**Hand-over after the visit to the greenhouse growers' group**

They can't find enough pickers and want a two-arm robot that picks tomatoes and lays them in cartons. Their houses have soil floors, with no rails or concrete. They and their neighbours would take 50 machines a year if the works cost stays under €30,000.

**Getting about**
- It works in a path 950 mm wide, steering included, and is at most 1,550 mm long, to turn at the row ends.
- It weighs 110 kg without cartons; their trailer ramps are light.
- It travels at 1 m/s and crosses ruts and hoses that lift one wheel by 35 mm.
- It stands safely on a 5° cross slope with both arms stretched out.

**Picking**
- Fruit is 40 to 75 mm across, hangs 0.8 to 1.4 m above the soil, and lies up to 350 mm behind the row's face. One side of the path per pass is enough.
- The two arms together pick 12 fruits a minute.
- The growers have other hands to try later. Each arm ends in an ISO 9409-1-50-4-M6 flange and carries 5 kg there, hand included.
- Two of their cartons ride along: 475 x 330 x 140 mm, 8 kg of fruit in each, on a surface no higher than 1 m.

**Power and safety**
- 48 V, to suit their chargers, and four hours of work per charge. One person must be able to change the battery in the path.
- Someone walks behind, and must reach an emergency stop.
- If power fails, no arm may drop and the machine may not roll. One person must then be able to free it and push it out.

**Surroundings**
- Up to 40 °C, damp, with dripping water and wet soil.

---

**What the row asks of the machine**

1. **The hard case is low, deep fruit.** The row's face is 475 mm from the path's middle, so the deepest fruit is 825 mm out and as low as 0.8 m. The heaviest case is both arms stretched level toward the row. With a 0.8 kg hand, 5 kg at the flange leaves 4.2 kg at the fingers.

**Where the arms stand**

2. **Both arms stand along the left edge, 300 mm from the middle.** Their shoulder axes are 1,147 mm above the soil, and the cups reach 885 mm from them. At fruit height 0.8 m that leaves √(885² − 347²) = 814 mm sideways. Arms on the centreline would need 825 mm and fail; from the edge they need 525 mm. The right of the deck stays free for the cartons.

3. **Four wheels, with the arms above the left pair.** The wheels' middles are also 300 mm out, so only what lies beyond each shoulder tips the robot: 2 x 78 = 156 N m. The other 100 kg or so return 100 x 9.81 x 0.30 = 294 N m. A single front wheel is cheaper, but the front arm's foot would stand about 270 mm outside the line from that wheel to the left rear one.

**Soft when driving, rigid when picking**

4. **The front axle rocks ±4°.** That lifts one wheel by 600 x sin 4° = 42 mm. Left free during picking, the deck could roll onto its stops and drop the front arm's stretched hand by about 1,185 x sin 4° = 83 mm. A hydraulic cylinder with a normally closed valve therefore locks the axle unless the robot drives: 5 kN at 80 mm is 400 N m, against an estimated roll moment of 255 N m. Two small springs only centre the axle.

5. **One bought transaxle drives the rear wheels.** Four hub motors would need four controllers, which works against the cost aim. Loaded, the robot weighs about 143 kg; at a rolling resistance of 0.1 it needs 140 N. Two wheels at 18 N m on a 185 mm radius give 195 N. A 20 N m worm gear motor steers the front wheels; steering at standstill on wet soil is still to be tried.

**Six joints from one pattern**

6. **Each arm has six axes**, so the hand can face the fruit and then turn over the carton. Every joint is a cartridge with hollow shaft, frameless motor, strain wave reducer, crossed roller bearing, brake and board. There are five builds in three barrel sizes: 92, 82 and 75 mm.

| Joint | Needed at full stretch | Rated |
|---|---|---|
| J1, upright | 78 x sin 5° = 7 N m on the slope | 52 N m |
| J2 | 42 (links, estimated) + 4.2 x 9.81 x 0.885 = 78 N m | 87 N m |
| J3 | 18 (estimated) + 4.2 x 9.81 x 0.595 = 43 N m | 52 N m |
| J4 | about 12 N m with the wrist bent | 31 N m |
| J5 | 2 (estimated) + 4.2 x 9.81 x 0.245 = 12 N m | 10 N m, 36 peak |
| J6 | little, as the load lies on its axis | 10 N m |

7. **J2 and J3 get stepped reducers.** The plain sets for their barrels are rated 52 and 31 N m, too little. The next larger set fits if its wide end lies between the two link necks, under the cover band. J2's motor gives 350 W at 3,600 rpm, or 0.93 N m; times 120 and 0.8 that is 89 N m. The brakes hold 156 N m at J2 and 65 at J3.

8. **The structure must bear J2's brake.** The motor peaks at 107 N m, but a sudden stop can load the arm until the brake slips at about 156. The column's 2 mm wall then sees 156,000 / 12,450 = 13 MPa. J1's crossed rollers bear some 200 N m of tilt. On deck, 156 N m over the 68 mm between side rail and inner rail pushes 2.3 kN into the side rail, so spacers lead it down to the lower frame and the posts.

9. **The links are sand-cast A356**, with walls of 3.2 to 4 mm. At 100 of each a year, die-casting tools would not pay back, and milling hollow bent links from solid wastes most of the metal. Casting asks for draft and even walls; the necks are bored afterwards.

**Holding fruit without bruising it**

10. **Parallel fingers with 66 mm silicone cups**, opening from 2 to 86 mm. The finger links swing from about 6° to 59°; simple pivoting jaws would tilt the cups by as much. A self-locking screw keeps the grip without power. How much force ripe fruit bears is still to be tried, and the motor's driver limited to it.

**A deck that opens**

11. **Slotted 30 x 30 aluminium rails form two frames**, bolted together. They need little more than sawing, drilling, tapping and anodising, which serves the cost aim at 50 machines. The panels lie at 868 mm.

12. **The controllers, converters and relays sit on a shelf under a sealed hood.** Cables and air enter only from below. The 648 x 500 mm hood lifts through a 670 x 540 mm opening once the panels and one middle rail are out, so arms and frames stay put.

13. **The battery holds 48 V x 40 Ah = 1.92 kWh**, which allows 480 W on average over four hours. It slides out through a hatch in the right side, away from the arms. The pack is 380 mm long and needs more room beside the robot than the path gives, so as drawn it can only be changed at the row's end, which misses the brief.

14. **Without current everything holds.** Springs apply the wheel and arm brakes. A hand lever frees the wheels; two buttons free the arms from the battery's remaining charge.

15. **Arm cables run inside the hollow shafts**, as loose cores held on both sides of each joint, so the twist stays off the plugs.

**Making, at 50 a year**

- Chassis: sawn S235 tube and laser-cut plate, welded and powder coated.
- Body: 5052 sheet, laser cut, rolled, welded and painted.
- Deck: sawn 6063 profile, laser-cut acrylic panels.
- Joint housings, shields and drums: turned 6061, with most of a piece's coaxial seats cut in one chucking.
- Gripper cases, cable guides, corner stops: PA12 printed from powder, without moulds.
- Gripper links: laser-cut 6061 with reamed pin holes.
- Hood: vacuum-formed ABS.
- Bought: reducers, motors, brakes, transaxle, wheels, steering motor, axle lock, battery, controllers, cameras, stop station.

**Assembly and service**

1. Weld and coat the chassis; fit rear axle, front axle, steering and wheels.
2. Lower the welded body over it; fit the electronics shelf and stop rail.
3. Bolt on the lower deck frame, then the upper, then braces and arm plates; slide in the battery.
4. Build and test twelve cartridges on the bench.
5. Join each arm from foot to wrist, plugging and tying each lead before its joint closes.
6. Fit the grippers; set joint zeros; test stop and brakes.
7. Lower the hood; fit middle rail, panels and cartons.

For service, a joint's board, encoder rings and brake come off from behind by their screws.

**Check against the brief**

| Target | Verdict |
|---|---|
| Path 950 mm | Met: about 855 over the tyres at full lock, 800 over the fenders, arms folded in |
| Length 1,550 mm | Met: about 1,390, camera lead included |
| 110 kg | **Missed:** estimated 126 kg. At least 16 kg must come off, plus whatever J5's larger cartridges and the reserve battery add; a list of weights must show where, chassis and deck frames first, and the growers must say what their ramps bear |
| 1 m/s | Speed met: 2.3 m/s at 720°/s of the wheels. The rated 195 N suffices up to a rolling resistance of 0.14; wet soil's must be measured, and a stronger motor chosen if it is higher |
| 35 mm under one wheel | Axle travel met: 42; the climb itself to be tested |
| 5° cross slope, arms out | To be tested; estimated to tip at 10° as drawn. Taking 16 kg out of the frames cuts the 294 - 156 = 138 N m in hand by 16 x 9.81 x 0.30 = 47, so it would then tip at about 7°, and a little sooner with the heavier J5 |
| Fruit 40 to 75 mm | Met: 2 to 86 |
| Fruit height and depth | Deepest fruit met: 814 mm reach against 525 at the lowest; fruit at the row's face, only 175 mm from the arm's axis, to be tested |
| 12 fruits a minute | To be tested; a half turn takes 1 s of each arm's 10 s |
| Flange standard | Bolt circle, pilot, dowel hole and the rim's 63 mm met. A hand that centres on the rim wouldn't fit over the barrel's 75 mm, so the tool flange is turned down to 63 for the 4 mm between its face and the tool socket; whether such a hand reaches further back, and then meets the 75 mm barrel and the socket before it seats on the face, must be checked |
| 5 kg at the flange | **Missed at J5 for steady holding** (12 on 10 N m), within its peak; J1, J3, J4 and J6 meet it. J2's 78 of 87 N m isn't sure until the links' estimated weight is confirmed. J5 must get J4's cartridge, rated 31 N m; the wrist grows wider, and J2 and J3 have to be worked out again with its weight |
| Two cartons on a surface below 1 m | Height met: 868 mm; panel sag, with the acrylic's creep at 40 °C, to be worked out and tested |
| 48 V, their chargers | Voltage met; the battery charges only from a charger with a pilot contact, so theirs are to be tested, and the pack's charge switch changed if they lack one |
| Four hours | To be tested; a list of loads, converter losses included, must first come out below 480 W |
| Battery change in the path by one person | **Missed in the path:** on its way out the 13.5 kg pack reaches about 720 mm from the robot's middle, into the row. It must come out at the tail instead; only about 100 mm are free above the motor there for a pack 130 mm high, so tray, cables, brake actuator, junction box, rear camera and the frame and body over the motor have to be laid out anew |
| Stop within reach | Not yet sure: at the tail, its top 610 mm above the soil, where ISO 13850 asks for at least 600. The tyres' sinking must be measured, and the button raised if it takes those 10 mm |
| Safe without power; pushed by hand | **Missed with an empty battery**, as the arms stay locked, **and after a failure in a turn**, as the worm holds the steering where it stood; otherwise to be tested: the lever needs an estimated 95 N. A 12 V reserve battery, its size still to be worked out, must feed the arms' release and a steering switch at the tail |
| 40 °C, damp | To be tested, seals included, once the heat under the hood and in the closed joints has been worked out |
| €30,000 | Not costed, so open until a priced parts list is drawn up; served by the single transaxle, sawn rails, sand casting and printing |

These weak spots stay open. The reducers are special builds that the supplier must confirm. Each arm shares 500 W, so J2 and J3 can't both run flat out under full load; the picking cycle must be worked out within that. The cores twist ±360° over a short length, and their life must be proved on a rig. I don't accept that an empty battery leaves the arms locked.

The model that follows still lacks the four changes named in the table: the lighter frames, J5's cartridge, the battery's way out at the tail, and the reserve battery with its steering switch. All four hold up the release.

design.py (build123d, millimetres) builds the pieces and their assembly, and ends with product, the parts list, where each made piece names the folder of its shop programs. Its other words: bodies: what moves as one, the first standing still; joins: how the copies of a body hold; joints: a tree, each at 0 in the pose drawn; stops: copies that meet at the end of a range; loops: pins that close a linkage; couples: gears, screws, belts and cables; rolls: how it runs on the floor; springs: their two ends; cables: drawn only; order: each copy with the way it comes from, and how far; show: about six seconds of the product at work; along: threaded on before the wire is fixed; carries: the load of its use; yearly: how many are made in a year; spec: the ratings, loads, sizes and flows of such a product; drives: what moves each axis; tools: tool points with their payload. Part 1 of 6:

FILE: design.py
"""Two-arm greenhouse tomato harvester. Rear is +x, the arms stand along -y."""
import functools
import math
from bisect import bisect
from collections import defaultdict, namedtuple
from itertools import accumulate

from build123d import *


SIDES = (-1, 1)
UP, DOWN, FORE, AFT, LEFT, RIGHT = (0, 0, 1), (0, 0, -1), (-1, 0, 0), (1, 0, 0), (0, -1, 0), (0, 1, 0)
PITCH = {2: 0.4, 3: 0.5, 4: 0.7, 5: 0.8, 6: 1, 8: 1.25, 10: 1.5, 12: 1.75, 16: 2}
CLEAR = {3: 3.4, 4: 4.5, 5: 5.5, 6: 6.6, 8: 9, 10: 11}
LEAD_IN = 0.4
SUNK = 0.2  # a countersunk head lies this far under its face

# ---- Arm, in its zero pose: upper arm upright, forearm and tool hanging
SHOULDER_Z, UPPER_ARM, UPPER_OFFSET, ELBOW_OFFSET, FOREARM, WRIST_OFFSET, WRIST_DROP = 267, 284.5, 53.5, 77.5, 342.5, 76, 97
ELBOW_Z = SHOULDER_Z + UPPER_ARM
FORE_X = UPPER_OFFSET + ELBOW_OFFSET
WRIST_Z = ELBOW_Z - FOREARM
TOOL_X = FORE_X + WRIST_OFFSET
TOOL_Z = WRIST_Z - WRIST_DROP
KNEE_Z, CROSSING_Z = 490, 464  # where the upper arm bends forward; where the elbow link crosses back
LINK_WALLS, NECK_ROOT, NECK_RAMP = {1: 3.2, 2: 3.7, 3: 3.5, 4: 4, 5: 3.2}, 2, 2.5  # shoulder to wrist: long links need more to fill, and the forearm's wall thins in its bend
FOOT_D, FOOT_T, FOOT_PCD, FOOT_SCREWS = 126, 8, 110, 5
COLUMN_BORE, COLUMN_PCD, COLUMN_FLANGE, INLET_Z = 70, 80, 14, 38
COLUMN_WALL, INLET_RIM = 2, 10  # the column is bored thinner between the socket and J1's seat

# ---- Joint cartridges, along z: 0 is the reducer's seat, the output lies toward +z
# A seat holds a link: its radial screws and their thread; then, for the motor side and the output side, the spigot's end, the screws' z and their length,
# and the angle and z of the pin that clocks the link by a slot in its neck.
Seat = namedtuple("Seat", "screws d ends rows lengths pins", defaults=[((195, -6), (105, 6.5))])
# gear, teeth: the circular spline's outside and bore. case, length: of the long-cup reducer, whose crossed rollers run on a circle of case - 13 (57: some 200 N m of static tilting moment).
# holds: the brake's N m. step: the height of a stepped reducer's wide end. shares: the pieces that it takes from other sizes.
# lead, lead_hole: the outside of a motor's PTFE leads (1.6 for 0.75 mm2, 2.4 for 2 mm2), and the hole that the three pass.
Size = namedtuple("Size", "name skin seat gear teeth case length ratio stator rotor brake disc holds bolts output_pcd screws watts motor_grams rated peak grams fixing step shares lead lead_hole",
                  defaults=(0, (), 1.6, 5.5))
LARGE = Size("20", 92, 82, 70, 54, 70, 39, 100, 60, 36, 56, 40, 1.3, 12, 42, 8, 200, (220, 100), 52, 107, 650, Seat(12, 4, (-16.5, 26.5), (-8, 12), (10, 8)))
MEDIUM = Size("17", 82, 72, 60, 44, 60, 39, 100, 50, 30, 48, 35, 0.65, 12, 34, 8, 120, (140, 60), 31, 70, 460, Seat(6, 4, (-16.5, 26.5), (-8, 12), (10, 8)))
SMALL = Size("14", 75, 66, 54, 38, 54, 32, 100, 44, 26, 39, 29, 0.3, 6, 23, 4, 80, (100, 40), 10, 36, 350, Seat(6, 3, (-11.5, 12), (-6, 5.7), (8, 8)))
# J2 and J3 hold the stretched arm, and have the next larger gear set and motor in the same barrels. Their reducers are stepped: the circular spline lies
# between the two necks, right under the band, and is screwed from behind, through shield and housing. The joint board's current limit sets their peak.
GEAR_STEP, STEPPED_SEAT = 12, {"rows": (-7, 19.5), "pins": ((270, -6), (105, 18.5))}
LARGE_STEPPED = LARGE._replace(name="25", gear=85, teeth=64, length=47, ratio=120, stator=70, rotor=44, output_pcd=44, screws=10, watts=350, motor_grams=(290, 170), rated=87,
                               grams=860, step=GEAR_STEP, fixing=LARGE.fixing._replace(**STEPPED_SEAT), shares=("Brake 20", "Brake disc 20", "Lip seal 20"), lead=2.4, lead_hole=8)
MEDIUM_STEPPED = MEDIUM._replace(name="20S", gear=72, teeth=LARGE.teeth, length=42, stator=LARGE.stator, rotor=LARGE.rotor, watts=LARGE.watts, motor_grams=LARGE.motor_grams, rated=LARGE.rated,
                                 grams=620, step=GEAR_STEP, fixing=MEDIUM.fixing._replace(**STEPPED_SEAT), shares=("Stator 20", "Rotor 20", "Brake 17", "Brake disc 17", "Lip seal 17"))
SEAT_PLAY, SEAT_RELIEF, COLLAR, JOINT_GAP = 0.04, 0.5, 1, 0.5
DOWEL, KEY_PROUD, KEY_SLOT = (4, 8), 3, (4.1, 7.5)
DOWEL_SLOT = (5, 4.05)  # radial, so that only the pilot centres the output
SPLINE_TOP, FLEX_WALL, RACE_SHORT, OUTPUT_T, DRUM_WEB, FLANGE_TOP, FLANGE_RIM = 9, 0.7, 5, 9, 4.5, 46, 23.5
STEPPED_RACE = (-10.5, -2.5)  # from the output's face: a stepped reducer's bearing lies ahead of its wider cup
STATOR_TOP, STATOR_END, HOUSING_END, SHIELD_END, BRAKE_END, BOARD_Z = -11, -31, -34, -41, -55, -62
FRONT_BEARING_Z, REAR_BEARING_Z, SNAP_GROOVE, DISC_FLOAT = -7.5, -37, (26.8, 1.3), 0.5
ROTOR_BEARING = (17, 26, 5)  # 6803, sealed on both sides, with C3 clearance: k5 on the shaft, H7 in both seats
RACE_PRESS, RACE_SLIP, SPRING_GAP, SPRING_FREE, SPRING_T = 0.02, 0.02, 0.9, 1.3, 0.25
LIP_SQUEEZE, SEAL_PRESS = 0.35, 0.1
SHAFT_SEAL, SHAFT_SEAL_Z = (20, 26, 3), (-1.5, 14.5)  # one on each end of the wave generator's ground hub, lips toward the grease; the floors of their seats
SHAFT_BORE, SHAFT_NOSE, SHAFT_BODY, SHAFT_TOP, SHAFT_FLAT, CAM_Z, BOND = 12.5, 16, 19, 10, 7.4, 2, 0.04
TUBE_D, TUBE_BORE, TUBE_SEAT, TUBE_HEAD, TUBE_ROOM = 11.9, 9, 12, (13.6, 1.5), 14
BOARD_D, BOARD_BORE, BOARD_PCD, BOARD_T, BRAKE_EAR, LEAD_ANGLE = 58, 14, 50, 1.6, 2, 270
# Encoder rings: two tracks of 1.28 mm poles on a steel back, one on each side of the board. Their field dies within 2 mm, so neither reaches the other's sensor.
# Each slides on its seat and is screwed fast over a 0.4 feeler on its sensor, which is 0.9 high.
RING_D, RING_T, RING_GAP, SENSOR_R, SET_SCREW, RING_SCREW_Z = 30, 5, 1.3, 11.25, (2, 6), 3
BOARD_FACE = BOARD_Z - BOARD_T
MOTOR_RING_Z, OUTPUT_RING_Z = BOARD_Z + RING_GAP, BOARD_FACE - RING_GAP  # the coded faces
SHAFT_END, TUBE_END = -60, -70
BAND_T, BAND_GLUE, BAND_PLAY, BAND_SHORT = 0.61, 0.09, 0.5, 0.2
BAND_BREAK = 0.2  # the shoulder band's outer edges are brushed, and the smaller bands tumbled
BAND_SWEEP = 179.6  # a band is two halves that go on after the screws
FLANGE_SKIRT = (63, 21)  # diameter and top of the tool flange's waist under its band
TOOL_PCD, TOOL_PILOT, TOOL_PILOT_DEPTH, TOOL_SOCKET_Z = 50, 31.5, 5, 36.5  # ISO 9409-1-50-4-M6
TOOL_RIM = (63, 4)  # diameter and height of the rim on which a hand may centre; it ends where the tool socket begins
# The supply's cores end in straight crimped pins, 4.5 over their sleeves, for 30 A sockets sunk in the board: 2.4 for plus and 3 for minus, so that they can't be swapped.
SUPPLY_SOCKETS, SUPPLY_HOLES, PLUG_TOP = {"in": ((7.5, 19), (14, 19)), "through": ((-21.5, -4.5), (-21.5, 2))}, (3.3, 4.4), -70
SMALL_PLUGS, SMALL_SOCKET_H = {"bus in": (23, 28), "bus through": (23, 150), "tool": (24, 212), "brake": (23, 337)}, 4  # radius, angle
PHASE_R, PHASE_PITCH, PHASE_HOLES, BRAKE_LEAD_R = 20, 4.8, (2.6, 2.3, 2.3), 18.5  # the motor's three-pole 20 A plug is keyed by one thicker pin
GAP_PAD, GAP_PAD_R, GAP_PAD_HOLE = (18, 10, 8), 21.5, 3.5  # at J1 and J2, between the brake and the back of the board's bridge, outside the turning ring
# Each lead is tied down on both sides of each joint: to the cage behind the board, and to the anchor in the drum.
CORE_PITCH, TIE_STRAP, TIE_HEAD, TIE_R, SADDLE_T, HORN_D, HORN_ROUND = 2.5, (2.5, 1), (4.5, 3.5), 9.5, 2.25, 15.6, 3.6
CAGE_POST, CAGE_T, CAGE_SPOKE, CAGE_END, CAGE_TIE, ANCHOR_H, ANCHOR_SPIGOT = 8, 2, 6.5, -76.5, (12, -5), 7.75, 2.5
CORES = ((2.5, "red plastic"), (2.5, "black plastic"), (2, "blue plastic"))  # plus and minus, 2.5 mm2 of 0.05 strands in PTFE, and the CAN pair
TOOL_CORES, TOOL_CORE_PITCH = CORES[::2], 3  # the tool's fused supply pair, and its bus
LINER, BUNG, BUNG_Z, LINER_Z = (8.9, 8), (10, 8), 20, BOARD_FACE - CAGE_POST + 0.3  # outside and bore; outside and length
ARM_SOCKET, TOOL_SOCKET, SOCKET_TAIL = (16, 12), (8, 17), 7  # thread and length outside; length in the wall
BEZEL, BEZEL_T, ELBOW_PLUG = (44, 32), 4, (10, 18)  # the arm socket's flat seat on the column; an angled plug's diameter and tail

# An arm axis: its cartridge's place, the links on its motor and output sides, the band's ends along z, the range,
# and where the radial screws of each side start.
Pivot = namedtuple("Pivot", "size plane motor output band low high clock")
AXES = [
    Pivot(LARGE, Plane((0, 0, 130), AFT, UP), 0, 1, (-15, 25), -360, 360, (90, 0)),
    Pivot(LARGE_STEPPED, Plane((0, 47, SHOULDER_Z), AFT, RIGHT), 1, 2, (-15, 25), -118, 120, (180, 0)),
    Pivot(MEDIUM_STEPPED, Plane((UPPER_OFFSET, 45, ELBOW_Z), AFT, RIGHT), 2, 3, (-15, 25), -225, 11, (220, 15)),
    Pivot(MEDIUM, Plane((FORE_X, 0, 403), AFT, DOWN), 3, 4, (-15, 25), -360, 360, (0, 0)),
    Pivot(SMALL, Plane((FORE_X, -18, WRIST_Z), AFT, LEFT), 5, 4, (-10, 10.5), -97, 180, (60, 0)),
    Pivot(SMALL, Plane((TOOL_X, 0, TOOL_Z + FLANGE_TOP), AFT, DOWN), 5, 6, (-11, 23), -360, 360, (270, 0)),
]
ANCHOR_TURNS = (0, 270, 48, 90, 90)  # where the lead leaves the drums of J1 to J5

# A link's outline turns at each rib. a, b: its two edges there; across: half its thickness; ra, rb: how far the
# corner is rounded at a and b; flat: the axis along which the section is squarer; turn: where its seam starts.
Rib = namedtuple("Rib", "a b across ra rb flat turn", defaults=(0, 0, None, 0))


def leaning(x, z, lean, ya, sa, yb, sb, half, *rest):
    """A rib given by y and by s, the distance from (x, z) along a line that leans forward from upright."""
    s, c = math.sin(math.radians(lean)), math.cos(math.radians(lean))
    return Rib((x + sa * s, ya, z + sa * c), (x + sb * s, yb, z + sb * c), (half * c, 0, -half * s), *rest)


UPPER_LEAN = math.degrees(math.atan2(UPPER_OFFSET, ELBOW_Z - KNEE_Z))
ELBOW_LEAN = -math.degrees(math.atan2(ELBOW_OFFSET, ELBOW_Z - CROSSING_Z))
LINK_RIBS = {
    1: [leaning(0, 0, 0, -46, 155, 46, 155, 46),
        leaning(0, 0, 0, -46, 200, 46, 192, 46, 20, 16),
        leaning(0, SHOULDER_Z, 0, -54, 46, 20, -46, 46, 38, 9),
        leaning(0, SHOULDER_Z, 0, 32, 46, 32, -46, 46)],
    2: [leaning(0, SHOULDER_Z, 0, 72, -46, 72, 46, 46),
        leaning(0, SHOULDER_Z, 0, 117, -46, 77, 46, 46, 32, 4, "y"),
        leaning(0, 0, 0, 117, 417, 77, 330, 44, 32, 8, "y"),
        leaning(0, 0, 0, 41, 417, -43, 330, 42, 8, 36),
        leaning(0, KNEE_Z, UPPER_LEAN / 2, 40, 0, -42, 0, 44, 24, 30),
        leaning(UPPER_OFFSET, ELBOW_Z, UPPER_LEAN, 21, -41, -58, 41, 41, 7, 34),
        leaning(UPPER_OFFSET, ELBOW_Z, UPPER_LEAN, 30, -41, 30, 41, 41)],
    3: [leaning(UPPER_OFFSET, ELBOW_Z, ELBOW_LEAN, 70, 41, 70, -41, 41),
        leaning(UPPER_OFFSET, ELBOW_Z, ELBOW_LEAN, 111, 41, 75, -41, 41, 29, 4, "y"),
        leaning(FORE_X, CROSSING_Z, ELBOW_LEAN, 109, -40, 75, 40, 40, 29, 8, "y"),
        leaning(FORE_X, CROSSING_Z, 0, 41, -40, -41, 40, 41, 5, 32, None, -ELBOW_LEAN),
        leaning(FORE_X, 0, 0, 41, 418, -41, 418, 41, 0, 0, None, -ELBOW_LEAN)],
    4: [leaning(FORE_X, 0, 0, -41, 378, 41, 378, 41),
        leaning(FORE_X, 0, 0, -41, 348, 41, 338, 41, 14, 16),
        leaning(FORE_X, 0, 0, -88, 312, -56, 316, 35, 38, 36, "y"),
        leaning(FORE_X, WRIST_Z, 0, -90, -37.5, -56, 37.5, 37.5, 28, 5, "y"),
        leaning(FORE_X, WRIST_Z, 0, -28.5, -37.5, -28.5, 37.5, 37.5)],
}
WRIST_REACH, WRIST_EDGE, WRIST_DOME = 88, 17, 3  # how far the J5 and J6 barrels reach behind their reducers, and their edge radius
WRIST_BRIDGE = [(133, -3, 60, 35, 20), (169, -5.5, 54, 34.5, 21), (208, -25, 36.5, 32, 20)]  # x, y from, y to, half height, corner
DRAFT = 0.8  # how far the wrist's sides fall in from its parting

# ---- Gripper: z from the tool flange, the fingers open along y
COUPLING_T = 6
COUPLING_BOSS, COUPLING_TOP, TONGUE_W, MOUNT_SCREW = 60, 15, 16, (-20, 21, 11)
COUPLING_SLOT = (7, 6.05)  # radial, over the tool flange's dowel, so that only the pilot centres the coupling
CASE_ROWS = [(COUPLING_T, 75, 80, 26), (26, 70, 88, 17), (50, 58, 96, 10), (76, 44, 96, 8), (88, 36, 86, 7)]  # z, thickness, width, corner
CASE_SCREW, CASE_DRAIN, CASE_LEAD_Z, CASE_COLLAR, CASE_EDGE, CASE_PLAY = (31, 24), (36, 67), 31, (14, 49), 4, 0.25
TOOL_LEAD, BOOT_D, BOOT_BEND, BOOT_STEM = 4, 8, 12.5, 6
OUTER_PIVOT, INNER_PIVOT, KNUCKLE_ELBOW, TAIL_PIN = (35, 52), (20, 67), (77, 74), (17, 51)
CRANK, CRANK_LEAN, CRANK_W, CRANK_T, PIN_D = 55, 40, 10, 9.53, 4
OUTER_PIN, INNER_PIN = ((y + CRANK * math.sin(math.radians(CRANK_LEAN)), z + CRANK * math.cos(math.radians(CRANK_LEAN))) for y, z in (OUTER_PIVOT, INNER_PIVOT))
FINGER_W, FINGER_Y, FINGER_T, FINGER_FORK, FINGER_TIP, FORK_W = 18, 43, 8, 116, 152, 9.9
CUP_D, CUP_DEPTH, CUP_Z = 66, 12, 136
CUP_FLOOR, STUD_HEAD = 4.5, (15, 1.2)
GRIP_MOTOR, GRIP_MOTOR_Z, GRIP_SCREW_END = 36, (16, 35), 62
YOKE_HALF, YOKE_T, YOKE_WEB, YOKE_SLOT, YOKE_TRAVEL = 26.5, 10, 11, (16.5, 21.5), (-6, 10)  # the cups open from 2 to 86

# ---- Deck
RAIL, SLOT, SLOT_ROOM, SLOT_LIP, SLOT_FLOOR, RAIL_CORE = 30, 8.2, 16.5, 2.2, 9, 6.8  # 30 x 30 profile, slot 8
RAIL_SINK = {6: 12.5, 8: 10}
DECK_X, DECK_Y, DECK_TOP, RIM_Z, RIM_REAR = 650, 368, 865, 745, 638
EDGE_Y, INNER_Y = DECK_Y - RAIL / 2, 285
UPPER_Z, LOWER_Z, BEARER_Z = DECK_TOP - RAIL / 2, RIM_Z + RAIL / 2, RIM_Z - RAIL / 2
BRACE_Z, BRACE_PINS = (UPPER_Z + LOWER_Z) / 2, (-575, 560)
FOOT_X, SPACER_X, TIE_X = (-578, -315, 385, 578), (-325, 432), (-350, 350)  # the inner feet and the spacers stand by the bearers, and the hood passes between the ties
SPACER_D, SPACER_L, SPACER_PILOT = 20, UPPER_Z - BRACE_Z - RAIL, 9
ANTENNA_AT, ANTENNA, GROUND_PLANE = (-578, -200), (60, 22), (140, 120, 1.9)  # under the acrylic, clear of the cartons
PANEL_T, PANEL_GAP = 3, 1
CLEAT, CLEAT_X, LATCH_AT, LATCH_SCREWS = (150, 12, 5), 520, (-14, 12), (8, 40)
PANEL_TOP = DECK_TOP + PANEL_T
ARM_X, ARM_Y = (-282, 337), -300
ARM_POSES = ((167, -48, -25, 21, 46, 121), (30, 2, 1, 0, -5, -2))  # J1 counts from -y
PLATE_L, PLATE_W, PLATE_T, PLATE_SCREW_X, PLATE_PILOT, PLATE_RECESS, PLATE_POCKET = 164, 130, 15, 70, 60, 2.5, (100, 10)
LUG_L, LUG_H, LUG_T, LUG_PITCH, ROSE_D, ROSE_T = 100, 40, 3.04, 60, 28, 6
LEVER_DROP, LEVER_L, LEVER_W, LEVER_GRIP = 18, 102, 12, 70  # lever and braces are clamped fast, and the two frames bolted together
CORNER_STOPS, STOP_H, STOP_SCREWS = ((-517, -190), (-90, -249), (126, -259), (540, -183)), 15, ((-25, 0), (12, 65))
STOP_WALL, CATCH_AT, CATCH_T = 2.5, (12, 54), 1.2
PULL_AT, PULL_H = (-84, -318), 5
GLANDS = ((-390, -75), (382, -98))  # clear of the hood's way out
COILS, COIL_R = ((-265, -110), (375, -105)), 70
REGULATOR, REGULATOR_EAR, REGULATOR_FOOT, REGULATOR_GLAND = (30, 100, 55), 62, 3, (-25, 30, 25)  # one on each bearer, in its arm's lead
MAST_X, MAST_TOP, MAST_BRACKET, BRACKET_HOLE, HEAD_H = -12, 1195, 40, 22, 36
CAMERA, CAMERA_SCREWS, CAMERA_PLUG = (25, 90, 25), (-22.5, 22.5), 65
CARTON, CARTON_WALL, CARTONS = (475, 330, 140), 5, ((-305, 142), (398, 197))
STOP_RAIL_X, STOP_RAIL_Z, STOP_BOX_X, STOP_BOX, JUNCTION_X, REAR_HEAD_X = (455, 700), 500, 645, 68, 605, 686
BOX_H, STOP_GLAND, JUNCTION_GLAND, STOP_LEAD = 30, (24, 22), (18, 18), 4  # flats and length of the glands
BOX_INSERT, JUNCTION_BUTTONS = 8.5, ((32, 21), (0, -23), (0, 23))  # reset, and a brake release for each arm

# ---- Body: each fold is one face of a sheet, as corners (across, up, radius), with the metal on one side of it
Fold = namedtuple("Fold", "plane corners thickness")
SKIN, FENDER_T, SEAM = 1.21, 1.9, 0.3
EDGE_BREAK = 0.3  # the cut edges that a hand meets are dressed with a deburring blade before welding and painting
TUBE, TUBE_GAUGE, TUBE_R, STEEL, CRUSH_D, CRUSH_WALL = 25.4, 1.2, 2.4, 4.76, 9.525, 1.5
SKIRT_Z, REAR_FENDER_Z = 140, 450
FRONT_FENDER_Z = REAR_FENDER_Z - TUBE
FENDER_INNER, FRONT_FENDER_Y, REAR_FENDER_EDGE, REAR_GAP, LIP_W, NOSE_Y = 205, 400, ((190, 383), (655, 314)), 70, 20, 268
SIDE_FOLD = Fold(Plane.YZ, [(DECK_Y, RIM_Z - SEAM), (364, 625, 160), (272, 455, 90), (300, 290, 300), (363, 178, 25), (366, SKIRT_Z)], -SKIN)
REAR_FOLD = Fold(Plane.XZ, [(RIM_REAR, RIM_Z - SEAM), (632, 655, 200), (598, 545, 200), (595, REAR_FENDER_Z + 0.1)], -SKIN)
FRONT_FOLD = Fold(Plane.XZ, [(-DECK_X, RIM_Z - 1), (-618, 640, 60), (-360, FRONT_FENDER_Z + 0.1)], SKIN)
NOSE_FOLD = Fold(Plane.XZ, [(-390, 449.6), (-450, 440, 55), (-470, 380)], SKIN)
FRONT_FENDER_FOLD = Fold(Plane.XZ, [(-510, FRONT_FENDER_Z), (-32, FRONT_FENDER_Z, 195), (-18, SKIRT_Z)], -FENDER_T)
REAR_FENDER_FOLD = Fold(Plane.XZ, [(198, SKIRT_Z), (258, REAR_FENDER_Z, 265), (605, REAR_FENDER_Z, 40), (660, 437)], -FENDER_T)
STRIP_FOLD, STRIP_W, STRIP_Z = REAR_FOLD._replace(thickness=SKIN), 16, (524, RIM_Z - 2)
HATCH_FOLD = Fold(Plane.YZ, [SIDE_FOLD.corners[2][:2], SIDE_FOLD.corners[3], SIDE_FOLD.corners[4][:2]], SKIN)  # the battery's hatch, on the right side
HATCH_OPENING, HATCH_CORNERS, HATCH_SCREWS = (100, 250, 412), ((110, 218), (126, 423)), ((112, 390), (75, 232))  # half widths and heights
PANEL_AT, ISOLATOR_Y, ISOLATOR, ISOLATOR_KNOB, ISOLATOR_PITCH, FRONT_GLAND_Y = 0.45, 110, 55, 34, (40, 40), -115  # on the front wall's upper face

# ---- Wheels and rear axle
Wheel = namedtuple("Wheel", "x radius width rim lugs")
FRONT_WHEEL, REAR_WHEEL = Wheel(-310, 170, 134, 95, 22), Wheel(450, 185, 150, 102, 20)
HALF_TRACK, BEAD_R, DISC_T, WHEEL_PCD = 300, 76.2, 3, 76  # six-inch rims
HUB_D, HUB_IN, HUB_FLANGE, HUB_FACE, HUB_OUT, HUB_FLANGE_D, HUB_BEARING = 45, -38, -10, 2, 12, 98, (17, 35, 10)  # from the wheel's middle; 6003
HALF_SHAFT_D, KEY, AXLE_END, HUB_WASHER_T, HUB_WASHER_BORE = 20, (6, 6, 36), 33, 4, 12.5  # key DIN 6885
MOTOR_AT, MOTOR_D, MOTOR_GLAND, PAD_UNDER, BRAKE_Y = (112, 35), 150, (60, 100), 30, 205
# The release lever swings up. Its crank draws 7 mm of cable against the brake actuator's spring, with some 95 N at the hand, and stops 5 degrees past centre
RELEASE_AT, RELEASE_L, RELEASE_REST, RELEASE_SWING, RELEASE_WIRE, RELEASE_LEGS, RELEASE_CHEEKS = (52, 50), 56, 18, 80, 5, (-170, -100), (-160, -110)
RELEASE_CRANK, RELEASE_Y, RELEASE_PULL, RELEASE_PAST, RELEASE_ABUTMENT = 13, -143, 110, 5, (27, 36)
GUARD_D, GUARD_R, GUARD_X, GUARD_Z, HOOP_Y, HOOP_Z = 15.875, 32, 632, 94, 55, 168

# ---- Chassis, front axle and what the body hides
CHASSIS_X, CHASSIS_Y, CHASSIS_Z, POST_X, TAIL_X = (-400, 490), 120, 250, (-340, 432), 380
CHASSIS_TOP, SHELF_TOP = CHASSIS_Z + TUBE, REAR_FENDER_Z - FENDER_T
OUTRIGGER_X, OUTRIGGER_Y, BODY_SCREW_Y = (POST_X[0] + TUBE, 500), 255, 232
CAP_L, CAP_W, CAP_PITCH, AXLE_PLATE, AXLE_PITCH = 78, 34, 60, (70, 70), (50, 50)
BEAM, BEAM_GAUGE, BEAM_END, KINGPIN_Y, ROCK = 38.1, 2.1, 241, 222, 4
AXLE_SPRING, AXLE_SPRING_FITTED = (2.5, 20, 12, 75), CHASSIS_Z - FRONT_WHEEL.radius - BEAM / 2  # wire, outside, coils, free length: 5.3 N/mm
LOCK_Y, LOCK_PIN, LOCK_LUG, LOCK_D, LOCK_L, LOCK_VALVE = 80, (8, 20), 18, 28, 125, (0, -48, -45)  # the axle's locking cylinder
LOCK_Z = (FRONT_WHEEL.radius + BEAM / 2 + LOCK_LUG, SHELF_TOP - 2 * TUBE - LOCK_LUG)
STRUT_Z, STRUT_REACH, STRUT_W, STRUT_T, PACKER_T = 480, 190, 22, 6.35, 2.28
SLEEVE_D, SLEEVE_L, BUSH, BUSH_FLANGE, KINGPIN = 24.9, 47, (12, 14, 15), 1.5, (12, 60)
JAW = KINGPIN[1] / 2 - STEEL
KNUCKLE_WEB, STEERING_ARM, PITMAN, PITMAN_SPREAD, BALL_DROP, STEER = 35, (90, -18), 80, 16, 18, 33  # the inner wheel turns 36
STEERING_SHAFT, STEERING_SEAT, STEERING_KEY, PITMAN_HUB, HUB_SPIGOT, STEERING_STOP = 20, 16, (5, 5, 25), (32, 32), 26, 15.875  # key DIN 6885
PITMAN_EDGE = ((21, 20), (-PITMAN - 13, PITMAN_SPREAD + 16))
STEERING_X, STEERING_PITCH = FRONT_WHEEL.x + STEERING_ARM[0] + PITMAN, 52
KNUCKLE_FOLD = Fold(Plane.YZ, [(-40, JAW + STEEL), (KNUCKLE_WEB, JAW + STEEL, 10), (KNUCKLE_WEB, -JAW - STEEL, 10), (-40, -JAW - STEEL)], -STEEL)
BATTERY, BATTERY_X, BATTERY_Y, STRAP_W, TRAY_T, TRAY_WALL = (190, 380, 130), 95, 50, 25, 1.52, 22  # the pack lies across, toward the side away from the arms
BATTERY_Z, BATTERY_FACE, TRAY_HALF = CHASSIS_TOP + TRAY_T, BATTERY_Y + BATTERY[1] / 2, BATTERY[0] / 2 + 1 + TRAY_T
BATTERY_LUG, BATTERY_EAR, BATTERY_SCREWS = (90, 20), 3, (-32, 32)
TRAY_FOLD = Fold(Plane.XZ, [(-TRAY_HALF, TRAY_WALL), (-TRAY_HALF, 0, 2 + TRAY_T), (TRAY_HALF, 0, 2 + TRAY_T), (TRAY_HALF, TRAY_WALL)], TRAY_T)
STRAP_TOP = TRAY_T + BATTERY[2] + 0.5
STRAP_FOLD = Fold(Plane.XZ, [(-TRAY_HALF - 0.1, 0), (-TRAY_HALF - 0.1, STRAP_TOP, 2), (TRAY_HALF + 0.1, STRAP_TOP, 2), (TRAY_HALF + 0.1, 0)], TRAY_T)
SHELF_X, SHELF_Y, SHELF_T, SHELF_SCREW_X = (-320, 328), 250, 1.9, (-190, 296)
HOOD_H, HOOD_T, HOOD_RIM, HOOD_DRAFT, HOOD_SEAL = 150, 1.1, 16, 3, (3, 2)  # the seal's free and squeezed height
Unit = namedtuple("Unit", "size places grams finish bought")
UNITS = {
    "Arm controller": Unit((180, 145, 68), [(-192, 62), (20, 62)], 1600, "black paint", "arm control box 24 V DC 500 W, output limited to 21 A by an electronic fuse, Ethernet, two-channel stop input, "
                           "and a brake release supply of 24 V 2.5 A from its 12 V standby input"),
    "Arm converter": Unit((215, 85, 50), [(-65, 183), (180, 183)], 1000, "aluminium", "DC-DC converter 48 V to 24 V 25 A 600 W"),
    "Traction controller": Unit((150, 85, 45), [(215, 92)], 700, "aluminium", "brushless motor controller 48 V 30 A with CAN and brake output"),
    "Logic converter": Unit((110, 75, 32), [(-120, -68)], 350, "aluminium", "DC-DC converter 48 V to 12 V 15 A"),
    "Computer": Unit((105, 100, 65), [(-125, -176)], 900, "dark grey paint", "vision computer 12 V 40 W with USB 3, Ethernet and CAN"),
    "Network switch": Unit((100, 65, 25), [(15, -177)], 200, "blue paint", "Ethernet switch, 5 ports, 12 V 3 W"),
    "Satellite receiver": Unit((80, 55, 25), [(-246, -190)], 120, "black plastic", "RTK satellite receiver with antenna socket, USB 5 V 1 W"),
    "Fuse block": Unit((90, 50, 35), [(186, 15)], 150, "black plastic", "fuse block 58 V 100 A with return bar and M6 studs: 30 A, 2 x 15 A"),
    "Contactor": Unit((55, 50, 60), [(260, -108), (260, -38)], 350, "black plastic", "contactor 48 V 100 A, coil 12 V, with precharge and mirror contact"),
    "Safety relay": Unit((114, 99, 45), [(140, -68)], 350, "#f2c800 plastic", "safety relay 12 V 3 W, two channels with cross-fault check, feedback loop, monitored reset, 7 outputs 6 A"),
    "Front cable entry": Unit((80, 46, 16), [(-245, -68)], 50, "black plastic", "split cable entry frame IP65 with 9 clamping grommets, 3 to 9 mm"),
    "Rear cable entry": Unit((80, 46, 16), [(250, -192)], 50, "black plastic", "split cable entry frame IP65 with 6 clamping grommets, 4 to 12 mm"),
}
# Power cables, by their outside diameters. Main, 60 A behind the pack's 80 A fuse: plus and minus each a single core of 16 mm2. Traction, 30 A: 2 x 6 mm2, and 3 x 4 mm2 with
# the Hall leads to the motor. A converter's feed, 15 A: 2 x 2.5 mm2; its output, 25 A: 2 x 4 mm2. An arm's lead, 21 A: 2 x 2.5 mm2 and the bus, in PTFE on deck. Charge, 20 A: 2 x 2.5 mm2 and the pilot.
MAIN_CORE, TRACTION_LEAD, CONVERTER_FEED, CONVERTER_OUTPUT, ARM_LEAD, DECK_LEAD, CHARGE_LEAD, BUTTON_LEAD = 8.5, 12, 9, 10.5, 9, 7, 10, 6
JUNCTION_LEADS = {BUTTON_LEAD: (-26, -16), CHARGE_LEAD: (-26, 16)}
# Each cable that leaves the hood: its frame, its grommet's place there, and its diameter.
ENTRIES = {name: (f"{end} cable entry", x, y, d) for end, grommets in (
    ("Front", (("logic", -28, 9, 5), ("plus", -14, 9, MAIN_CORE), ("lock", 0, 9, 3), ("steering", 14, 9, 6), ("angle", 28, 9, 3),
               ("front camera", -28, -9, 4), ("front arm", -14, -9, ARM_LEAD), ("antenna", 0, -9, 3), ("minus", 28, -9, MAIN_CORE))),
    ("Rear", (("motor", -27, 9, TRACTION_LEAD), ("brake", -9, 9, 5), ("stop", 9, 9, BUTTON_LEAD), ("rear camera", -27, -9, 4), ("mast camera", -9, -9, 4), ("rear arm", 27, -9, ARM_LEAD))))
    for name, x, y, d in grommets}
FAN_AT, VENT_AT, FAN, FAN_PITCH, FILTER_T = (138, -182), (-248, 182), (80, 25), 71.5, 10  # the fan draws behind the skirt, between the wheel arches
ACTUATOR_AT, ACTUATOR, ACTUATOR_SCREWS = (275, 27), (50, 116, 45), (-15, 15)  # the wheel brakes' actuator hangs under the shelf
FERRULE, PLUNGER, PLUNGER_STROKE, BOWDEN = (10, 12), (6, 14), 7, (5, 1.5)  # diameters and lengths; a Bowden cable's sheath and wire
CARD_AT, CARD, CARD_PITCH = (8, -68), (100, 70), (90, 60)
CARD_PLUGS = {"supply": (-28, 27), "fan": (-6, 29), "angle": (5, 29), "steering": (25, 27), "bus": (-44, 0), "lock": (44, 0), "traction": (-4, -29), "stop": (22, -29)}


# ======================================================================== features
ON = (Align.CENTER, Align.CENTER, Align.MIN)
CUT = Mode.SUBTRACT

# A drilled hole. tap: its thread's length; sink: its countersink's diameter; seat: its counterbore's diameter and depth.
Bore = namedtuple("Bore", "at along d depth tap sink seat ream pitch", defaults=(0, 0, None, False, None))


def polar(r, angle, z=0):
    return Vector(r * math.cos(math.radians(angle)), r * math.sin(math.radians(angle)), z)


def circle_of(count, pcd, z, start=0):
    return [polar(pcd / 2, start + 360 * k / count, z) for k in range(count)]


def grid_of(pitch, z, at=(0, 0)):
    return [Vector(at[0] + i * pitch[0] / 2, at[1] + j * pitch[1] / 2, z) for i in SIDES for j in SIDES]


def sink_for(d):
    return 2.24 * d + 2 * SUNK  # ISO 10642


def broken(points, size=LEAD_IN):
    """A turned outline (r, z) with a lead-in on each square outside corner."""
    ring, out = [Vector(p) for p in points], []
    sense = sum(p.cross(q).Z for p, q in zip(ring, ring[1:] + ring[:1]))
    for before, p, after in zip(ring[-1:] + ring, ring, ring[1:] + ring[:1]):
        u, v = (p - before).normalized(), (after - p).normalized()
        step = min((p - before).length, (after - p).length)
        cut = step if step < 2 * size else size
        out += [p - u * cut, p + v * cut] if p.X > 0 and u.cross(v).Z * math.copysign(1, sense) > 0.99 else [p]
    return [(p.X, p.Y) for p, q in zip(out, out[1:] + out[:1]) if p != q]


def outline(points, plane=Plane.XZ):
    """A sketch from corners (u, v) or (u, v, radius)."""
    with BuildSketch(plane) as sketch:
        Polygon(*[p[:2] for p in points], align=None)
        for p in points:
            if len(p) > 2:
                fillet(sketch.vertices().sort_by_distance(p[:2])[0], p[2])
    return sketch.sketch


def bar_outline(points, width, plane=Plane.XY):
    """A sketch of a round-ended bar through the points."""
    with BuildSketch(plane) as sketch:
        for p, q in zip(points, points[1:]):
            SlotCenterPoint(((p[0] + q[0]) / 2, (p[1] + q[1]) / 2), q, width)
    return sketch.sketch


def pad_outline(length, width, radius, plane=Plane.XY):
    with BuildSketch(plane) as sketch:
        RectangleRounded(length, width, radius)
    return sketch.sketch


def hexagon(flats, z=0):
    with BuildSketch(Plane.XY.offset(z)) as sketch:
        RegularPolygon(flats / 2, 6, major_radius=False)
    return sketch.sketch


def ring_outline(inner, outer, z0, z1, edge=0.3):
    return outline(broken([(inner, z0), (outer, z0), (outer, z1), (inner, z1)], edge))


def block(x, y, z, mode=Mode.ADD):
    """A box between two values along each axis."""
    with Locations((sum(x) / 2, sum(y) / 2, sum(z) / 2)):
        Box(abs(x[1] - x[0]), abs(y[1] - y[0]), abs(z[1] - z[0]), mode=mode)


def boss(at, along, d, length, mode=Mode.ADD):
    with Locations(Plane(at, z_dir=along)):
        Cylinder(d / 2, length, align=ON, mode=mode)


@functools.cache
def drill_shape(d, depth, tap, sink, seat, pitch):
    core = (d - (pitch or PITCH[d])) / 2 if tap else d / 2
    mouth = [(sink / 2, 0), (d / 2, (sink - d) / 2)] if sink else [(seat[0] / 2, 0), (seat[0] / 2, seat[1]), (d / 2, seat[1])] if seat else [(d / 2, 0)]
    thread = [(d / 2, tap), (core, tap)] if tap else []
    wall = [(0, 0), *mouth, *thread, (core, depth), (0, depth + 0.6 * core)]
    return Solid.revolve(Face(Wire.make_polygon([(r, 0, z) for r, z in wall])), 360, Axis.Z).rotate(Axis.Z, 20)


def drill(holes):
    """Cuts the holes; threads are plain, at their major diameter."""
    if holes:
        add([drill_shape(h.d, h.depth, h.tap, h.sink, h.seat, h.pitch).moved(Plane(h.at, z_dir=h.along).location) for h in holes], mode=CUT)


def fold_line(fold, before=(), after=()):
    """The fold's line, with its radii; before and after close it to an outline."""
    corners, edges = [*before, *fold.corners, *after], []
    points = [fold.plane.from_local_coords((c[0], c[1], 0)) for c in corners]
    at = points[0]
    for c, p, q in zip(corners[1:], points[1:], points[2:] + points[:1]):
        if len(c) > 2:
            u, v = (p - at).normalized(), (q - p).normalized()
            back = c[2] * math.tan(math.radians(u.get_angle(v)) / 2)
            edges += [Edge.make_line(at, p - u * back), Edge.make_tangent_arc(p - u * back, u, p + v * back)]
            at = p + v * back
        else:
            edges, at = edges + [Edge.make_line(at, p)], p
    return Wire(edges + ([Edge.make_line(at, points[0])] if after else []))


def beside(fold, before, after, shift=(0, 0, 0)):
    """All that lies on one side of a fold: it trims the sheets that meet it."""
    return Solid.extrude(Face(fold_line(fold, before, after)).moved(Location(Vector(shift) - fold.plane.z_dir * 900)), fold.plane.z_dir * 1800)


def prism(sketch, way):
    return Solid.extrude(sketch.face().moved(Location(Vector(way) * -950)), Vector(way) * 1900)


def folded(fold, within, without=()):
    """A bent sheet: the fold's face, trimmed, and thickened so that its edges stand square."""
    face = Shell([Face.extrude(edge.moved(Location(fold.plane.z_dir * -800)), fold.plane.z_dir * 1600) for edge in fold_line(fold).edges()])
    face = Shell(face.intersect(within).faces())
    for other in without:
        face = Shell(face.cut(other).faces())
    face, line = face.shells().sort_by(SortBy.AREA)[-1], fold_line(fold)
    flat = face.faces().filter_by(GeomType.PLANE)[0]
    at = line.param_at_point(line.closest_points(Vertex(flat.center()))[0])
    left = fold.plane.z_dir.cross(line.tangent_at(at))
    return Solid.thicken(face, fold.thickness * math.copysign(1, flat.normal_at().dot(left)))


def rib_point(rib, angle):
    """The point of a rib's outline at that angle from a, and how far its corner is rounded there."""
    a, b, t = Vector(rib.a), Vector(rib.b), math.radians(angle + rib.turn)
    share = [math.tanh(1.6 * math.cos(t)) / math.tanh(1.6) if axis == rib.flat else math.cos(t) for axis in "xyz"]
    point = (a + b) / 2 + Vector(*(v * k for v, k in zip((a - b) / 2, share))) + Vector(rib.across) * math.sin(t)
    return point, (rib.ra + rib.rb + (rib.ra - rib.rb) * math.cos(t)) / 2


@functools.cache
def stringer(link, angle):
    """A line along the link, as straight legs and rounded corners in turn, each with its three control points."""
    points, rounds = zip(*(rib_point(rib, angle) for rib in LINK_RIBS[link]))
    spans = []
    for p, q, r, s in zip(points, points[1:], rounds, rounds[1:]):
        way = (q - p) / ((q - p).length ** 6 + (1.1 * (r + s)) ** 6) ** (1 / 6)
        start, end = p + way * r, q - way * s
        if spans:
            spans.append((spans[-1][2], p, start))
        spans.append((start, (start + end) / 2, end))
    return spans


@functools.cache
def inner_stringer(link, angle, wall):
    """The same line, moved inward by wall."""
    spans, before, after, opposite = (stringer(link, angle + turn) for turn in (0, -12, 12, 180))
    if not wall:
        return spans
    legs = []
    for k in range(0, len(spans), 2):
        p, _, q = spans[k]
        normals = [(after[k][end] - before[k][end]).cross(q - p).normalized() for end in (0, 2)]
        legs.append([n * math.copysign(1, n.dot(opposite[k][end] - spans[k][end])) for n, end in zip(normals, (0, 2))])
    legs[0][0], legs[-1][1] = (opposite[0][0] - spans[0][0]).normalized(), (opposite[-1][2] - spans[-1][2]).normalized()
    ways = [n for leg in legs for n in leg]
    return [(p + m * wall, c + (m + n) * (wall / (1 + m.dot(n) if k % 2 else 2)), q + n * wall) for k, ((p, c, q), m, n) in enumerate(zip(spans, ways, ways[1:]))]


@functools.cache
def link_loft(link, wall=0):
    """A link's outer body, or with wall the room inside it: lofted over four stringers, leg by leg and corner by corner."""
    faces, quarter, step = [], math.pi / 2, math.radians(10)
    for angle in (45, 135, 225, 315):
        for span in range(len(stringer(link, angle))):
            net = []
            for k in range(3):
                sides = []
                for at, way in ((angle, 1), ((angle + 90) % 360, -1)):
                    before, p, after = (inner_stringer(link, at + turn, wall)[span][k] for turn in (-10, 0, 10))
                    slope = (after - before) * (way * quarter / (2 * math.sin(step)))
                    bow = (after + before - p * 2) * (quarter ** 2 / (2 - 2 * math.cos(step)))
                    sides.append([p, p + slope / 5, p + slope * 0.4 + bow / 20])
                net.append(sides[0] + sides[1][::-1])
            faces.append(Face.make_bezier_surface(net))
    edges = Shell(faces).edges()
    for rib in (LINK_RIBS[link][0], LINK_RIBS[link][-1]):
        middle, across = (Vector(rib.a) + rib.b) / 2, Vector(rib.across)
        normal = (middle - rib.b).cross(across).normalized()
        faces.append(Face(Wire([e for e in edges if abs((e @ 0.5 - middle).dot(normal)) < 1e-5 and (e @ 0.5 - middle).length < across.length + 1])))
    return Solid(Shell(faces))


def bridge_section(x, y0, y1, half, corner):
    return outline([(y1, 0), (y1 - DRAFT, half, corner), (y0 + DRAFT, half, corner), (y0, 0), (y0 + DRAFT, -half, corner), (y1 - DRAFT, -half, corner)], Plane((x, 0, WRIST_Z), RIGHT, AFT))


@functools.cache
def wrist_body(wall=0):
    """Two barrels at right angles, with a lofted bridge between them."""
    r = SMALL.skin / 2 - wall
    with BuildPart() as part:
        for axis in AXES[4:]:
            belly = [(r + DRAFT, axis.plane.origin.Z - WRIST_Z)] * (axis is AXES[5])
            barrel = outline([(0, axis.band[0]), (r, axis.band[0]), *belly, (r, wall - WRIST_REACH + WRIST_DOME, WRIST_EDGE - wall), (0, wall - WRIST_REACH)])
            revolve(barrel.moved(axis.plane.location * Rot(0, 0, 180 * (axis is AXES[4]))), Axis(axis.plane.origin, axis.plane.z_dir))
        loft([bridge_section(x, y0 + wall, y1 - wall, half - wall, corner - wall).face() for x, y0, y1, half, corner in WRIST_BRIDGE])
    return part.part


def link_body(link, wall=0):
    return link_loft(link, wall) if link in LINK_RIBS else wrist_body(wall)


# ======================================================================== arm links
def necks(link):
    """A link's necks: the axis, its side (-1 motor, 1 output), the shoulder's and the end's z, and the outer radius."""
    found = [(a, -1, a.band[0], -COLLAR, a.size.skin / 2 - BAND_T - BAND_GLUE) for a in AXES if a.motor == link]
    return found + [(a, 1, a.band[1], a.size.step + JOINT_GAP + COLLAR, a.size.skin / 2 - BAND_T - BAND_GLUE - BAND_PLAY) for a in AXES if a.output == link]


def seat_angles(size):
    return range(0, 360, 360 // size.fixing.screws)

def neck_holes(axis, side, radius):
    """The radial screws under a band; one is left out on each side of J2, where the shoulder and the upper arm stand in the way, and one where the J6 barrel stands by J5."""
    fixing, place, covered = axis.size.fixing, axis.plane.from_local_coords, {(1, -1): 270, (1, 1): 270, (4, -1): 300}.get((AXES.index(axis), side))
    angles = [axis.clock[side > 0] + a for a in seat_angles(axis.size) if a != covered]
    return [Bore(place(polar(radius, a, fixing.rows[side > 0])), place(polar(-1, a)) - axis.plane.origin, CLEAR[fixing.d], 5, sink=sink_for(fixing.d)) for a in angles]


def key_slot(axis, side, end):
    """The slot's plane: on the neck's end at its bore, x outward, z into the link."""
    out = polar(1, axis.clock[side > 0] + axis.size.fixing.pins[side > 0][0])
    return Plane(axis.plane.location * Plane(out * (axis.size.seat / 2) + (0, 0, end), out, (0, 0, side)).location)


def cut_key_slots(link):
    for axis, side, _, end, _ in necks(link):
        with Locations(key_slot(axis, side, end)):
            Box(10, KEY_SLOT[0], 2 * KEY_SLOT[1], mode=CUT)


def link_holes(link):
    return [hole for axis, side, _, _, radius in necks(link) for hole in neck_holes(axis, side, radius)]


def cast_link(link):
    with BuildPart() as part:
        add(link_body(link))
        add(link_body(link, LINK_WALLS[link]), mode=CUT)
        for axis, side, shoulder, end, radius in necks(link):
            seat, root = axis.size.seat / 2, shoulder + side * NECK_ROOT
            neck = [(seat, root), (seat + NECK_RAMP, root + side * NECK_RAMP), (seat + NECK_RAMP, shoulder), (radius, shoulder), (radius, end), (seat + LEAD_IN, end), (seat, end + side * LEAD_IN)]
            revolve(outline(neck).moved(axis.plane.location), Axis(axis.plane.origin, axis.plane.z_dir))
        drill(link_holes(link))
        cut_key_slots(link)
    return part.part


def make_shoulder():
    return cast_link(1)


def make_upper_arm():
    return cast_link(2)


def make_elbow():
    return cast_link(3)


def make_forearm():
    return cast_link(4)


def make_wrist():
    return cast_link(5)


def column_profile():
    (axis, _, shoulder, end, radius), = necks(0)
    z, skin, seat, floor = axis.plane.origin.Z, axis.size.skin / 2, axis.size.seat / 2, FOOT_T + COLUMN_FLANGE
    return broken([(COLUMN_BORE / 2, FOOT_T), (skin, FOOT_T), (skin, z + shoulder), (radius, z + shoulder), (radius, z + end), (seat, z + end), (seat, floor), (COLUMN_BORE / 2, floor)])


def column_relief():
    """Its diameter, length and lower edge."""
    (axis, _, shoulder, _, _), = necks(0)
    top, low = axis.plane.origin.Z + shoulder - NECK_ROOT, INLET_Z + INLET_RIM
    return axis.size.skin - 2 * COLUMN_WALL, top - low, low


def column_holes():
    inlet = Bore((-LARGE.skin / 2, 0, INLET_Z), AFT, 16, 12, tap=9, pitch=1.5)
    return [*link_holes(0), inlet, *(Bore(p, UP, 5, 11, tap=9.5) for p in circle_of(4, COLUMN_PCD, FOOT_T, 45))]


def make_column():
    d, length, low = column_relief()
    with BuildPart() as part:
        revolve(outline(column_profile()), Axis.Z)
        boss((0, 0, low), UP, d, length, CUT)
        drill(column_holes())
        cut_key_slots(0)
    return part.part


def arm_foot_profile():
    pilot, spigot, bore = (PLATE_PILOT - 0.1) / 2, (COLUMN_BORE - SEAT_PLAY) / 2, 26
    return broken([(bore, -2), (pilot, -2), (pilot, 0), (FOOT_D / 2, 0), (FOOT_D / 2, FOOT_T), (spigot, FOOT_T), (spigot, FOOT_T + 4), (bore, FOOT_T + 4)])


def arm_foot_holes():
    return ([Bore(p, DOWN, CLEAR[5], FOOT_T + 1, sink=sink_for(5)) for p in circle_of(FOOT_SCREWS, FOOT_PCD, FOOT_T)]
            + [Bore(p, UP, CLEAR[5], FOOT_T + 1, sink=sink_for(5)) for p in circle_of(4, COLUMN_PCD, 0, 45)])


def make_arm_foot():
    with BuildPart() as part:
        revolve(outline(arm_foot_profile()), Axis.Z)
        drill(arm_foot_holes())
    return part.part


def half_band(axis):
    r, (z0, z1) = axis.size.skin / 2, axis.band
    with BuildPart() as part:
        revolve(outline([(r - BAND_T, z0 + BAND_SHORT), (r, z0 + BAND_SHORT), (r, z1 - 2 * BAND_SHORT), (r - BAND_T, z1 - 2 * BAND_SHORT)]), Axis.Z, BAND_SWEEP)
    return part.part


def make_shoulder_band():
    with BuildPart() as part:
        add(half_band(AXES[0]))
        chamfer(part.faces().sort_by(SortBy.AREA)[-1].edges(), BAND_BREAK)
    return part.part


def make_elbow_band():
    return half_band(AXES[2])


def make_wrist_band():
    return half_band(AXES[4])


def make_tool_band():
    return half_band(AXES[5])


# ======================================================================== joint cartridges
def sized_name(size, piece):
    return next((name for name in size.shares if name.rpartition(" ")[0] == piece), f"{piece} {size.name}")


def motor_case(size):
    """The outer radius of housing and shield, which pass through the link's seat."""
    return min(size.stator + 12, size.seat - SEAT_RELIEF) / 2


def gear_screws(size, z):
    return circle_of(size.bolts, size.stator + 6 if size.step else size.gear - 7, z, 180 / size.bolts)


def shield_screws(size, z):
    return circle_of(3, size.stator + 6, z, 60)


def gear_screw_length(size):
    return 5 * math.ceil((4 - SHIELD_END if size.step else size.length - RACE_SHORT + 6) / 5)


def output_screws(size, z):
    return circle_of(size.screws, size.output_pcd, z, 45)


def output_dowel(size, z):
    """It clocks the output. The screws, class 12.9 at 5.5 kN each, carry the torque by friction."""
    out = polar(1, 45 - 180 / size.screws)
    return Plane(out * (size.output_pcd / 2) + (0, 0, z), out, UP)


def dowel_slot(size):
    with BuildSketch(output_dowel(size, size.length)) as sketch:
        SlotOverall(*DOWEL_SLOT)
    return sketch.sketch


def key_pin_hole(size, side):
    angle, z = size.fixing.pins[side > 0]
    return Bore(polar(size.seat / 2, angle, z), polar(-1, angle), DOWEL[0] - 0.02, DOWEL[1] - KEY_PROUD + 1, ream=True)


def spigot_holes(size, side):
    d, z, (pin, _) = size.fixing.d, size.fixing.rows[side > 0], size.fixing.pins[side > 0]
    return [*(Bore(polar(size.seat / 2, a, z), polar(-1, a), d, d + 4.8, tap=d + 3.4) for a in seat_angles(size) if a != pin), key_pin_hole(size, side)]


def housing_profile(size):
    seat, collar, pilot, stator, race = (size.seat - SEAT_PLAY) / 2, size.skin / 2 - 1.5, size.teeth / 2 - 0.015, size.stator / 2, (ROTOR_BEARING[1] + RACE_SLIP) / 2
    lip, end, seal, floor = FRONT_BEARING_Z + ROTOR_BEARING[2], size.fixing.ends[0], SHAFT_SEAL[1] / 2, SHAFT_SEAL_Z[0]
    return broken([(race - 1.5, floor), (seal, floor), (seal, 1.5), (pilot, 1.5), (pilot, 0), (collar, 0), (collar, -COLLAR), (seat, -COLLAR), (seat, end), (motor_case(size), end),
                   (motor_case(size), HOUSING_END), (stator + 0.02, HOUSING_END), (stator + 0.02, STATOR_TOP), (stator - 2, STATOR_TOP), (stator - 2, STATOR_TOP + 1),
                   (race, STATOR_TOP + 1), (race, lip), (race - 1.5, lip)], 0.3)


def gear_screw_holes(size):
    """Tapped; or, for a stepped reducer, drilled through from both ends."""
    if size.step:
        return [Bore(p, along, CLEAR[3], 1 - HOUSING_END / 2) for z, along in ((0, DOWN), (HOUSING_END, UP)) for p in gear_screws(size, z)]
    grip = gear_screw_length(size) - size.length + RACE_SHORT
    return [Bore(p, DOWN, 3, grip + 2, tap=grip + 1) for p in gear_screws(size, 0)]


def housing_holes(size):
    return [*gear_screw_holes(size), *(Bore(p, UP, 3, 7.5, tap=6) for p in shield_screws(size, HOUSING_END)), *spigot_holes(size, -1)]


def housing(size):
    with BuildPart() as part:
        revolve(outline(housing_profile(size)), Axis.Z)
        boss((0, 0, FRONT_BEARING_Z), DOWN, *SNAP_GROOVE, CUT)
        drill(housing_holes(size))
    return part.part


def shield_profile(size):
    stator, race, top, floor = size.stator / 2, (ROTOR_BEARING[1] + RACE_SLIP) / 2, REAR_BEARING_Z + ROTOR_BEARING[2], REAR_BEARING_Z - SPRING_GAP
    return broken([(race - 1.5, floor), (race, floor), (race, top), (stator, top), (stator, HOUSING_END), (motor_case(size), HOUSING_END),
                   (motor_case(size), SHIELD_END), (race - 1.5, SHIELD_END)], 0.3)


def motor_lead(size, z):
    return polar(size.stator / 2 - size.lead_hole / 2 - 1, LEAD_ANGLE, z)


def shield_holes(size):
    screws = shield_screws(size, SHIELD_END) + (gear_screws(size, SHIELD_END) if size.step else [])
    return ([Bore(p, UP, CLEAR[3], 8) for p in screws] + [Bore(p, UP, 3, 5.2, tap=4.4) for p in circle_of(3, BOARD_PCD, SHIELD_END)]
            + [Bore(motor_lead(size, SHIELD_END), UP, size.lead_hole, 10, sink=size.lead_hole + 1)])


def shield(size):
    with BuildPart() as part:
        revolve(outline(shield_profile(size)), Axis.Z)
        drill(shield_holes(size))
    return part.part


def drum_inside(size):
    """Cable way, pilot, room for the reducer and seal seat, from the floor to the mouth."""
    case, top, seal = size.case / 2, size.length, size.step + 3.5
    return [(TUBE_ROOM / 2, top), (case - 7.08, top), (case - 7.08, top - 1.5), (case + 1, top - 1.5), (case + 1, seal), (case + 3, seal), (case + 3, size.step + JOINT_GAP)]


def drum_profile(size):
    seat, collar, inside, end, top = (size.seat - SEAT_PLAY) / 2, size.skin / 2 - 1.5, drum_inside(size), size.fixing.ends[1], size.length + DRUM_WEB
    mouth = inside[-1][1]
    return broken([(collar, mouth), (collar, mouth + COLLAR), (seat, mouth + COLLAR), (seat, end), (seat - 2.5, end),
                   (seat - 2.5, top - 3), (seat - 5.5, top), (inside[0][0], top), *inside], 0.3)


def drum_holes(size):
    return [*(Bore(p, DOWN, CLEAR[4], DRUM_WEB + 1) for p in output_screws(size, size.length + DRUM_WEB)), *spigot_holes(size, 1)]


def drum(size):
    with BuildPart() as part:
        revolve(outline(drum_profile(size)), Axis.Z)
        drill(drum_holes(size))
        extrude(dowel_slot(size), DRUM_WEB, mode=CUT)
    return part.part


def make_housing_25():
    return housing(LARGE_STEPPED)


def make_housing_20():
    return housing(LARGE)


def make_housing_20s():
    return housing(MEDIUM_STEPPED)


def make_housing_17():
    return housing(MEDIUM)


def make_housing_14():
    return housing(SMALL)


def make_shield_25():
    return shield(LARGE_STEPPED)


def make_shield_20():
    return shield(LARGE)


def make_shield_20s():
    return shield(MEDIUM_STEPPED)


def make_shield_17():
    return shield(MEDIUM)


def make_shield_14():
    return shield(SMALL)


def make_drum_25():
    return drum(LARGE_STEPPED)


def make_drum_20():
    return drum(LARGE)


def make_drum_20s():
    return drum(MEDIUM_STEPPED)


def make_drum_17():
    return drum(MEDIUM)


def make_drum_14():
    return drum(SMALL)


def tool_flange_profile():
    skin, inside, floor = SMALL.skin / 2, drum_inside(SMALL), FLANGE_TOP - TOOL_PILOT_DEPTH
    skirt, land = FLANGE_SKIRT[0] / 2, FLANGE_SKIRT[1]
    rim, step = TOOL_RIM[0] / 2, FLANGE_TOP - TOOL_RIM[1]
    return broken([(skirt, JOINT_GAP), (skirt, land), (skin - 1.2, land), (skin - 1.2, FLANGE_RIM), (skin, FLANGE_RIM), (skin, step), (rim, step), (rim, FLANGE_TOP), (TOOL_PILOT / 2, FLANGE_TOP),
                   (TOOL_PILOT / 2, floor), (inside[0][0], floor), *inside], 0.3)


def tool_flange_holes():
    floor, socket = FLANGE_TOP - TOOL_PILOT_DEPTH, Bore((0, -SMALL.skin / 2, TOOL_SOCKET_Z), RIGHT, TOOL_SOCKET[0], SMALL.skin / 2 - 4, tap=9, pitch=1)
    return ([Bore(p, DOWN, CLEAR[4], floor - SMALL.length + 1, seat=(7.5, floor - SMALL.length - DRUM_WEB)) for p in output_screws(SMALL, floor)]
            + [Bore(p, DOWN, 6, 13.5, tap=12) for p in circle_of(4, TOOL_PCD, FLANGE_TOP, 45)]
            + [Bore((TOOL_PCD / 2, 0, FLANGE_TOP), DOWN, 6, 7, ream=True), socket])


def make_tool_flange():
    with BuildPart() as part:
        revolve(outline(tool_flange_profile()), Axis.Z)
        drill(tool_flange_holes())
        extrude(dowel_slot(SMALL), FLANGE_TOP - SMALL.length, mode=CUT)
    return part.part


SHAFT_SEAT = ROTOR_BEARING[0] + 0.005  # k5, ground
SHAFT_FLATS = ((SHAFT_TOP, CAM_Z), (SHAFT_END, SHIELD_END))


def rotor_shaft_profile(stock=0):
    bore, nose, seat, body, rear = SHAFT_BORE / 2, (SHAFT_NOSE - BOND) / 2, SHAFT_SEAT / 2 + stock, SHAFT_BODY / 2, REAR_BEARING_Z + ROTOR_BEARING[2]
    return broken([(bore, SHAFT_TOP), (nose, SHAFT_TOP), (nose, CAM_Z), (seat, CAM_Z), (seat, FRONT_BEARING_Z), (body, FRONT_BEARING_Z), (body, rear), (seat, rear),
                   (seat, SHIELD_END), (nose, SHIELD_END), (nose, SHAFT_END), (bore, SHAFT_END)], 0.3)


def make_rotor_shaft():
    with BuildPart() as part:
        revolve(outline(rotor_shaft_profile()), Axis.Z)
        for ends in SHAFT_FLATS:
            block((-SHAFT_NOSE, SHAFT_NOSE), (SHAFT_FLAT - BOND, SHAFT_NOSE), ends, CUT)
    return part.part


def cable_tube_profile():
    """Pressed into the reducer's output up to its head, it guards the harness and turns the output's encoder ring."""
    bore, body, seat, head, top = TUBE_BORE / 2, TUBE_D / 2, TUBE_SEAT / 2 + 0.015, TUBE_HEAD[0] / 2, SMALL.length
    return broken([(bore, TUBE_END), (body, TUBE_END), (body, top - OUTPUT_T), (seat, top - OUTPUT_T + 1), (seat, top), (head, top), (head, top + TUBE_HEAD[1]), (bore, top + TUBE_HEAD[1])], 0.3)
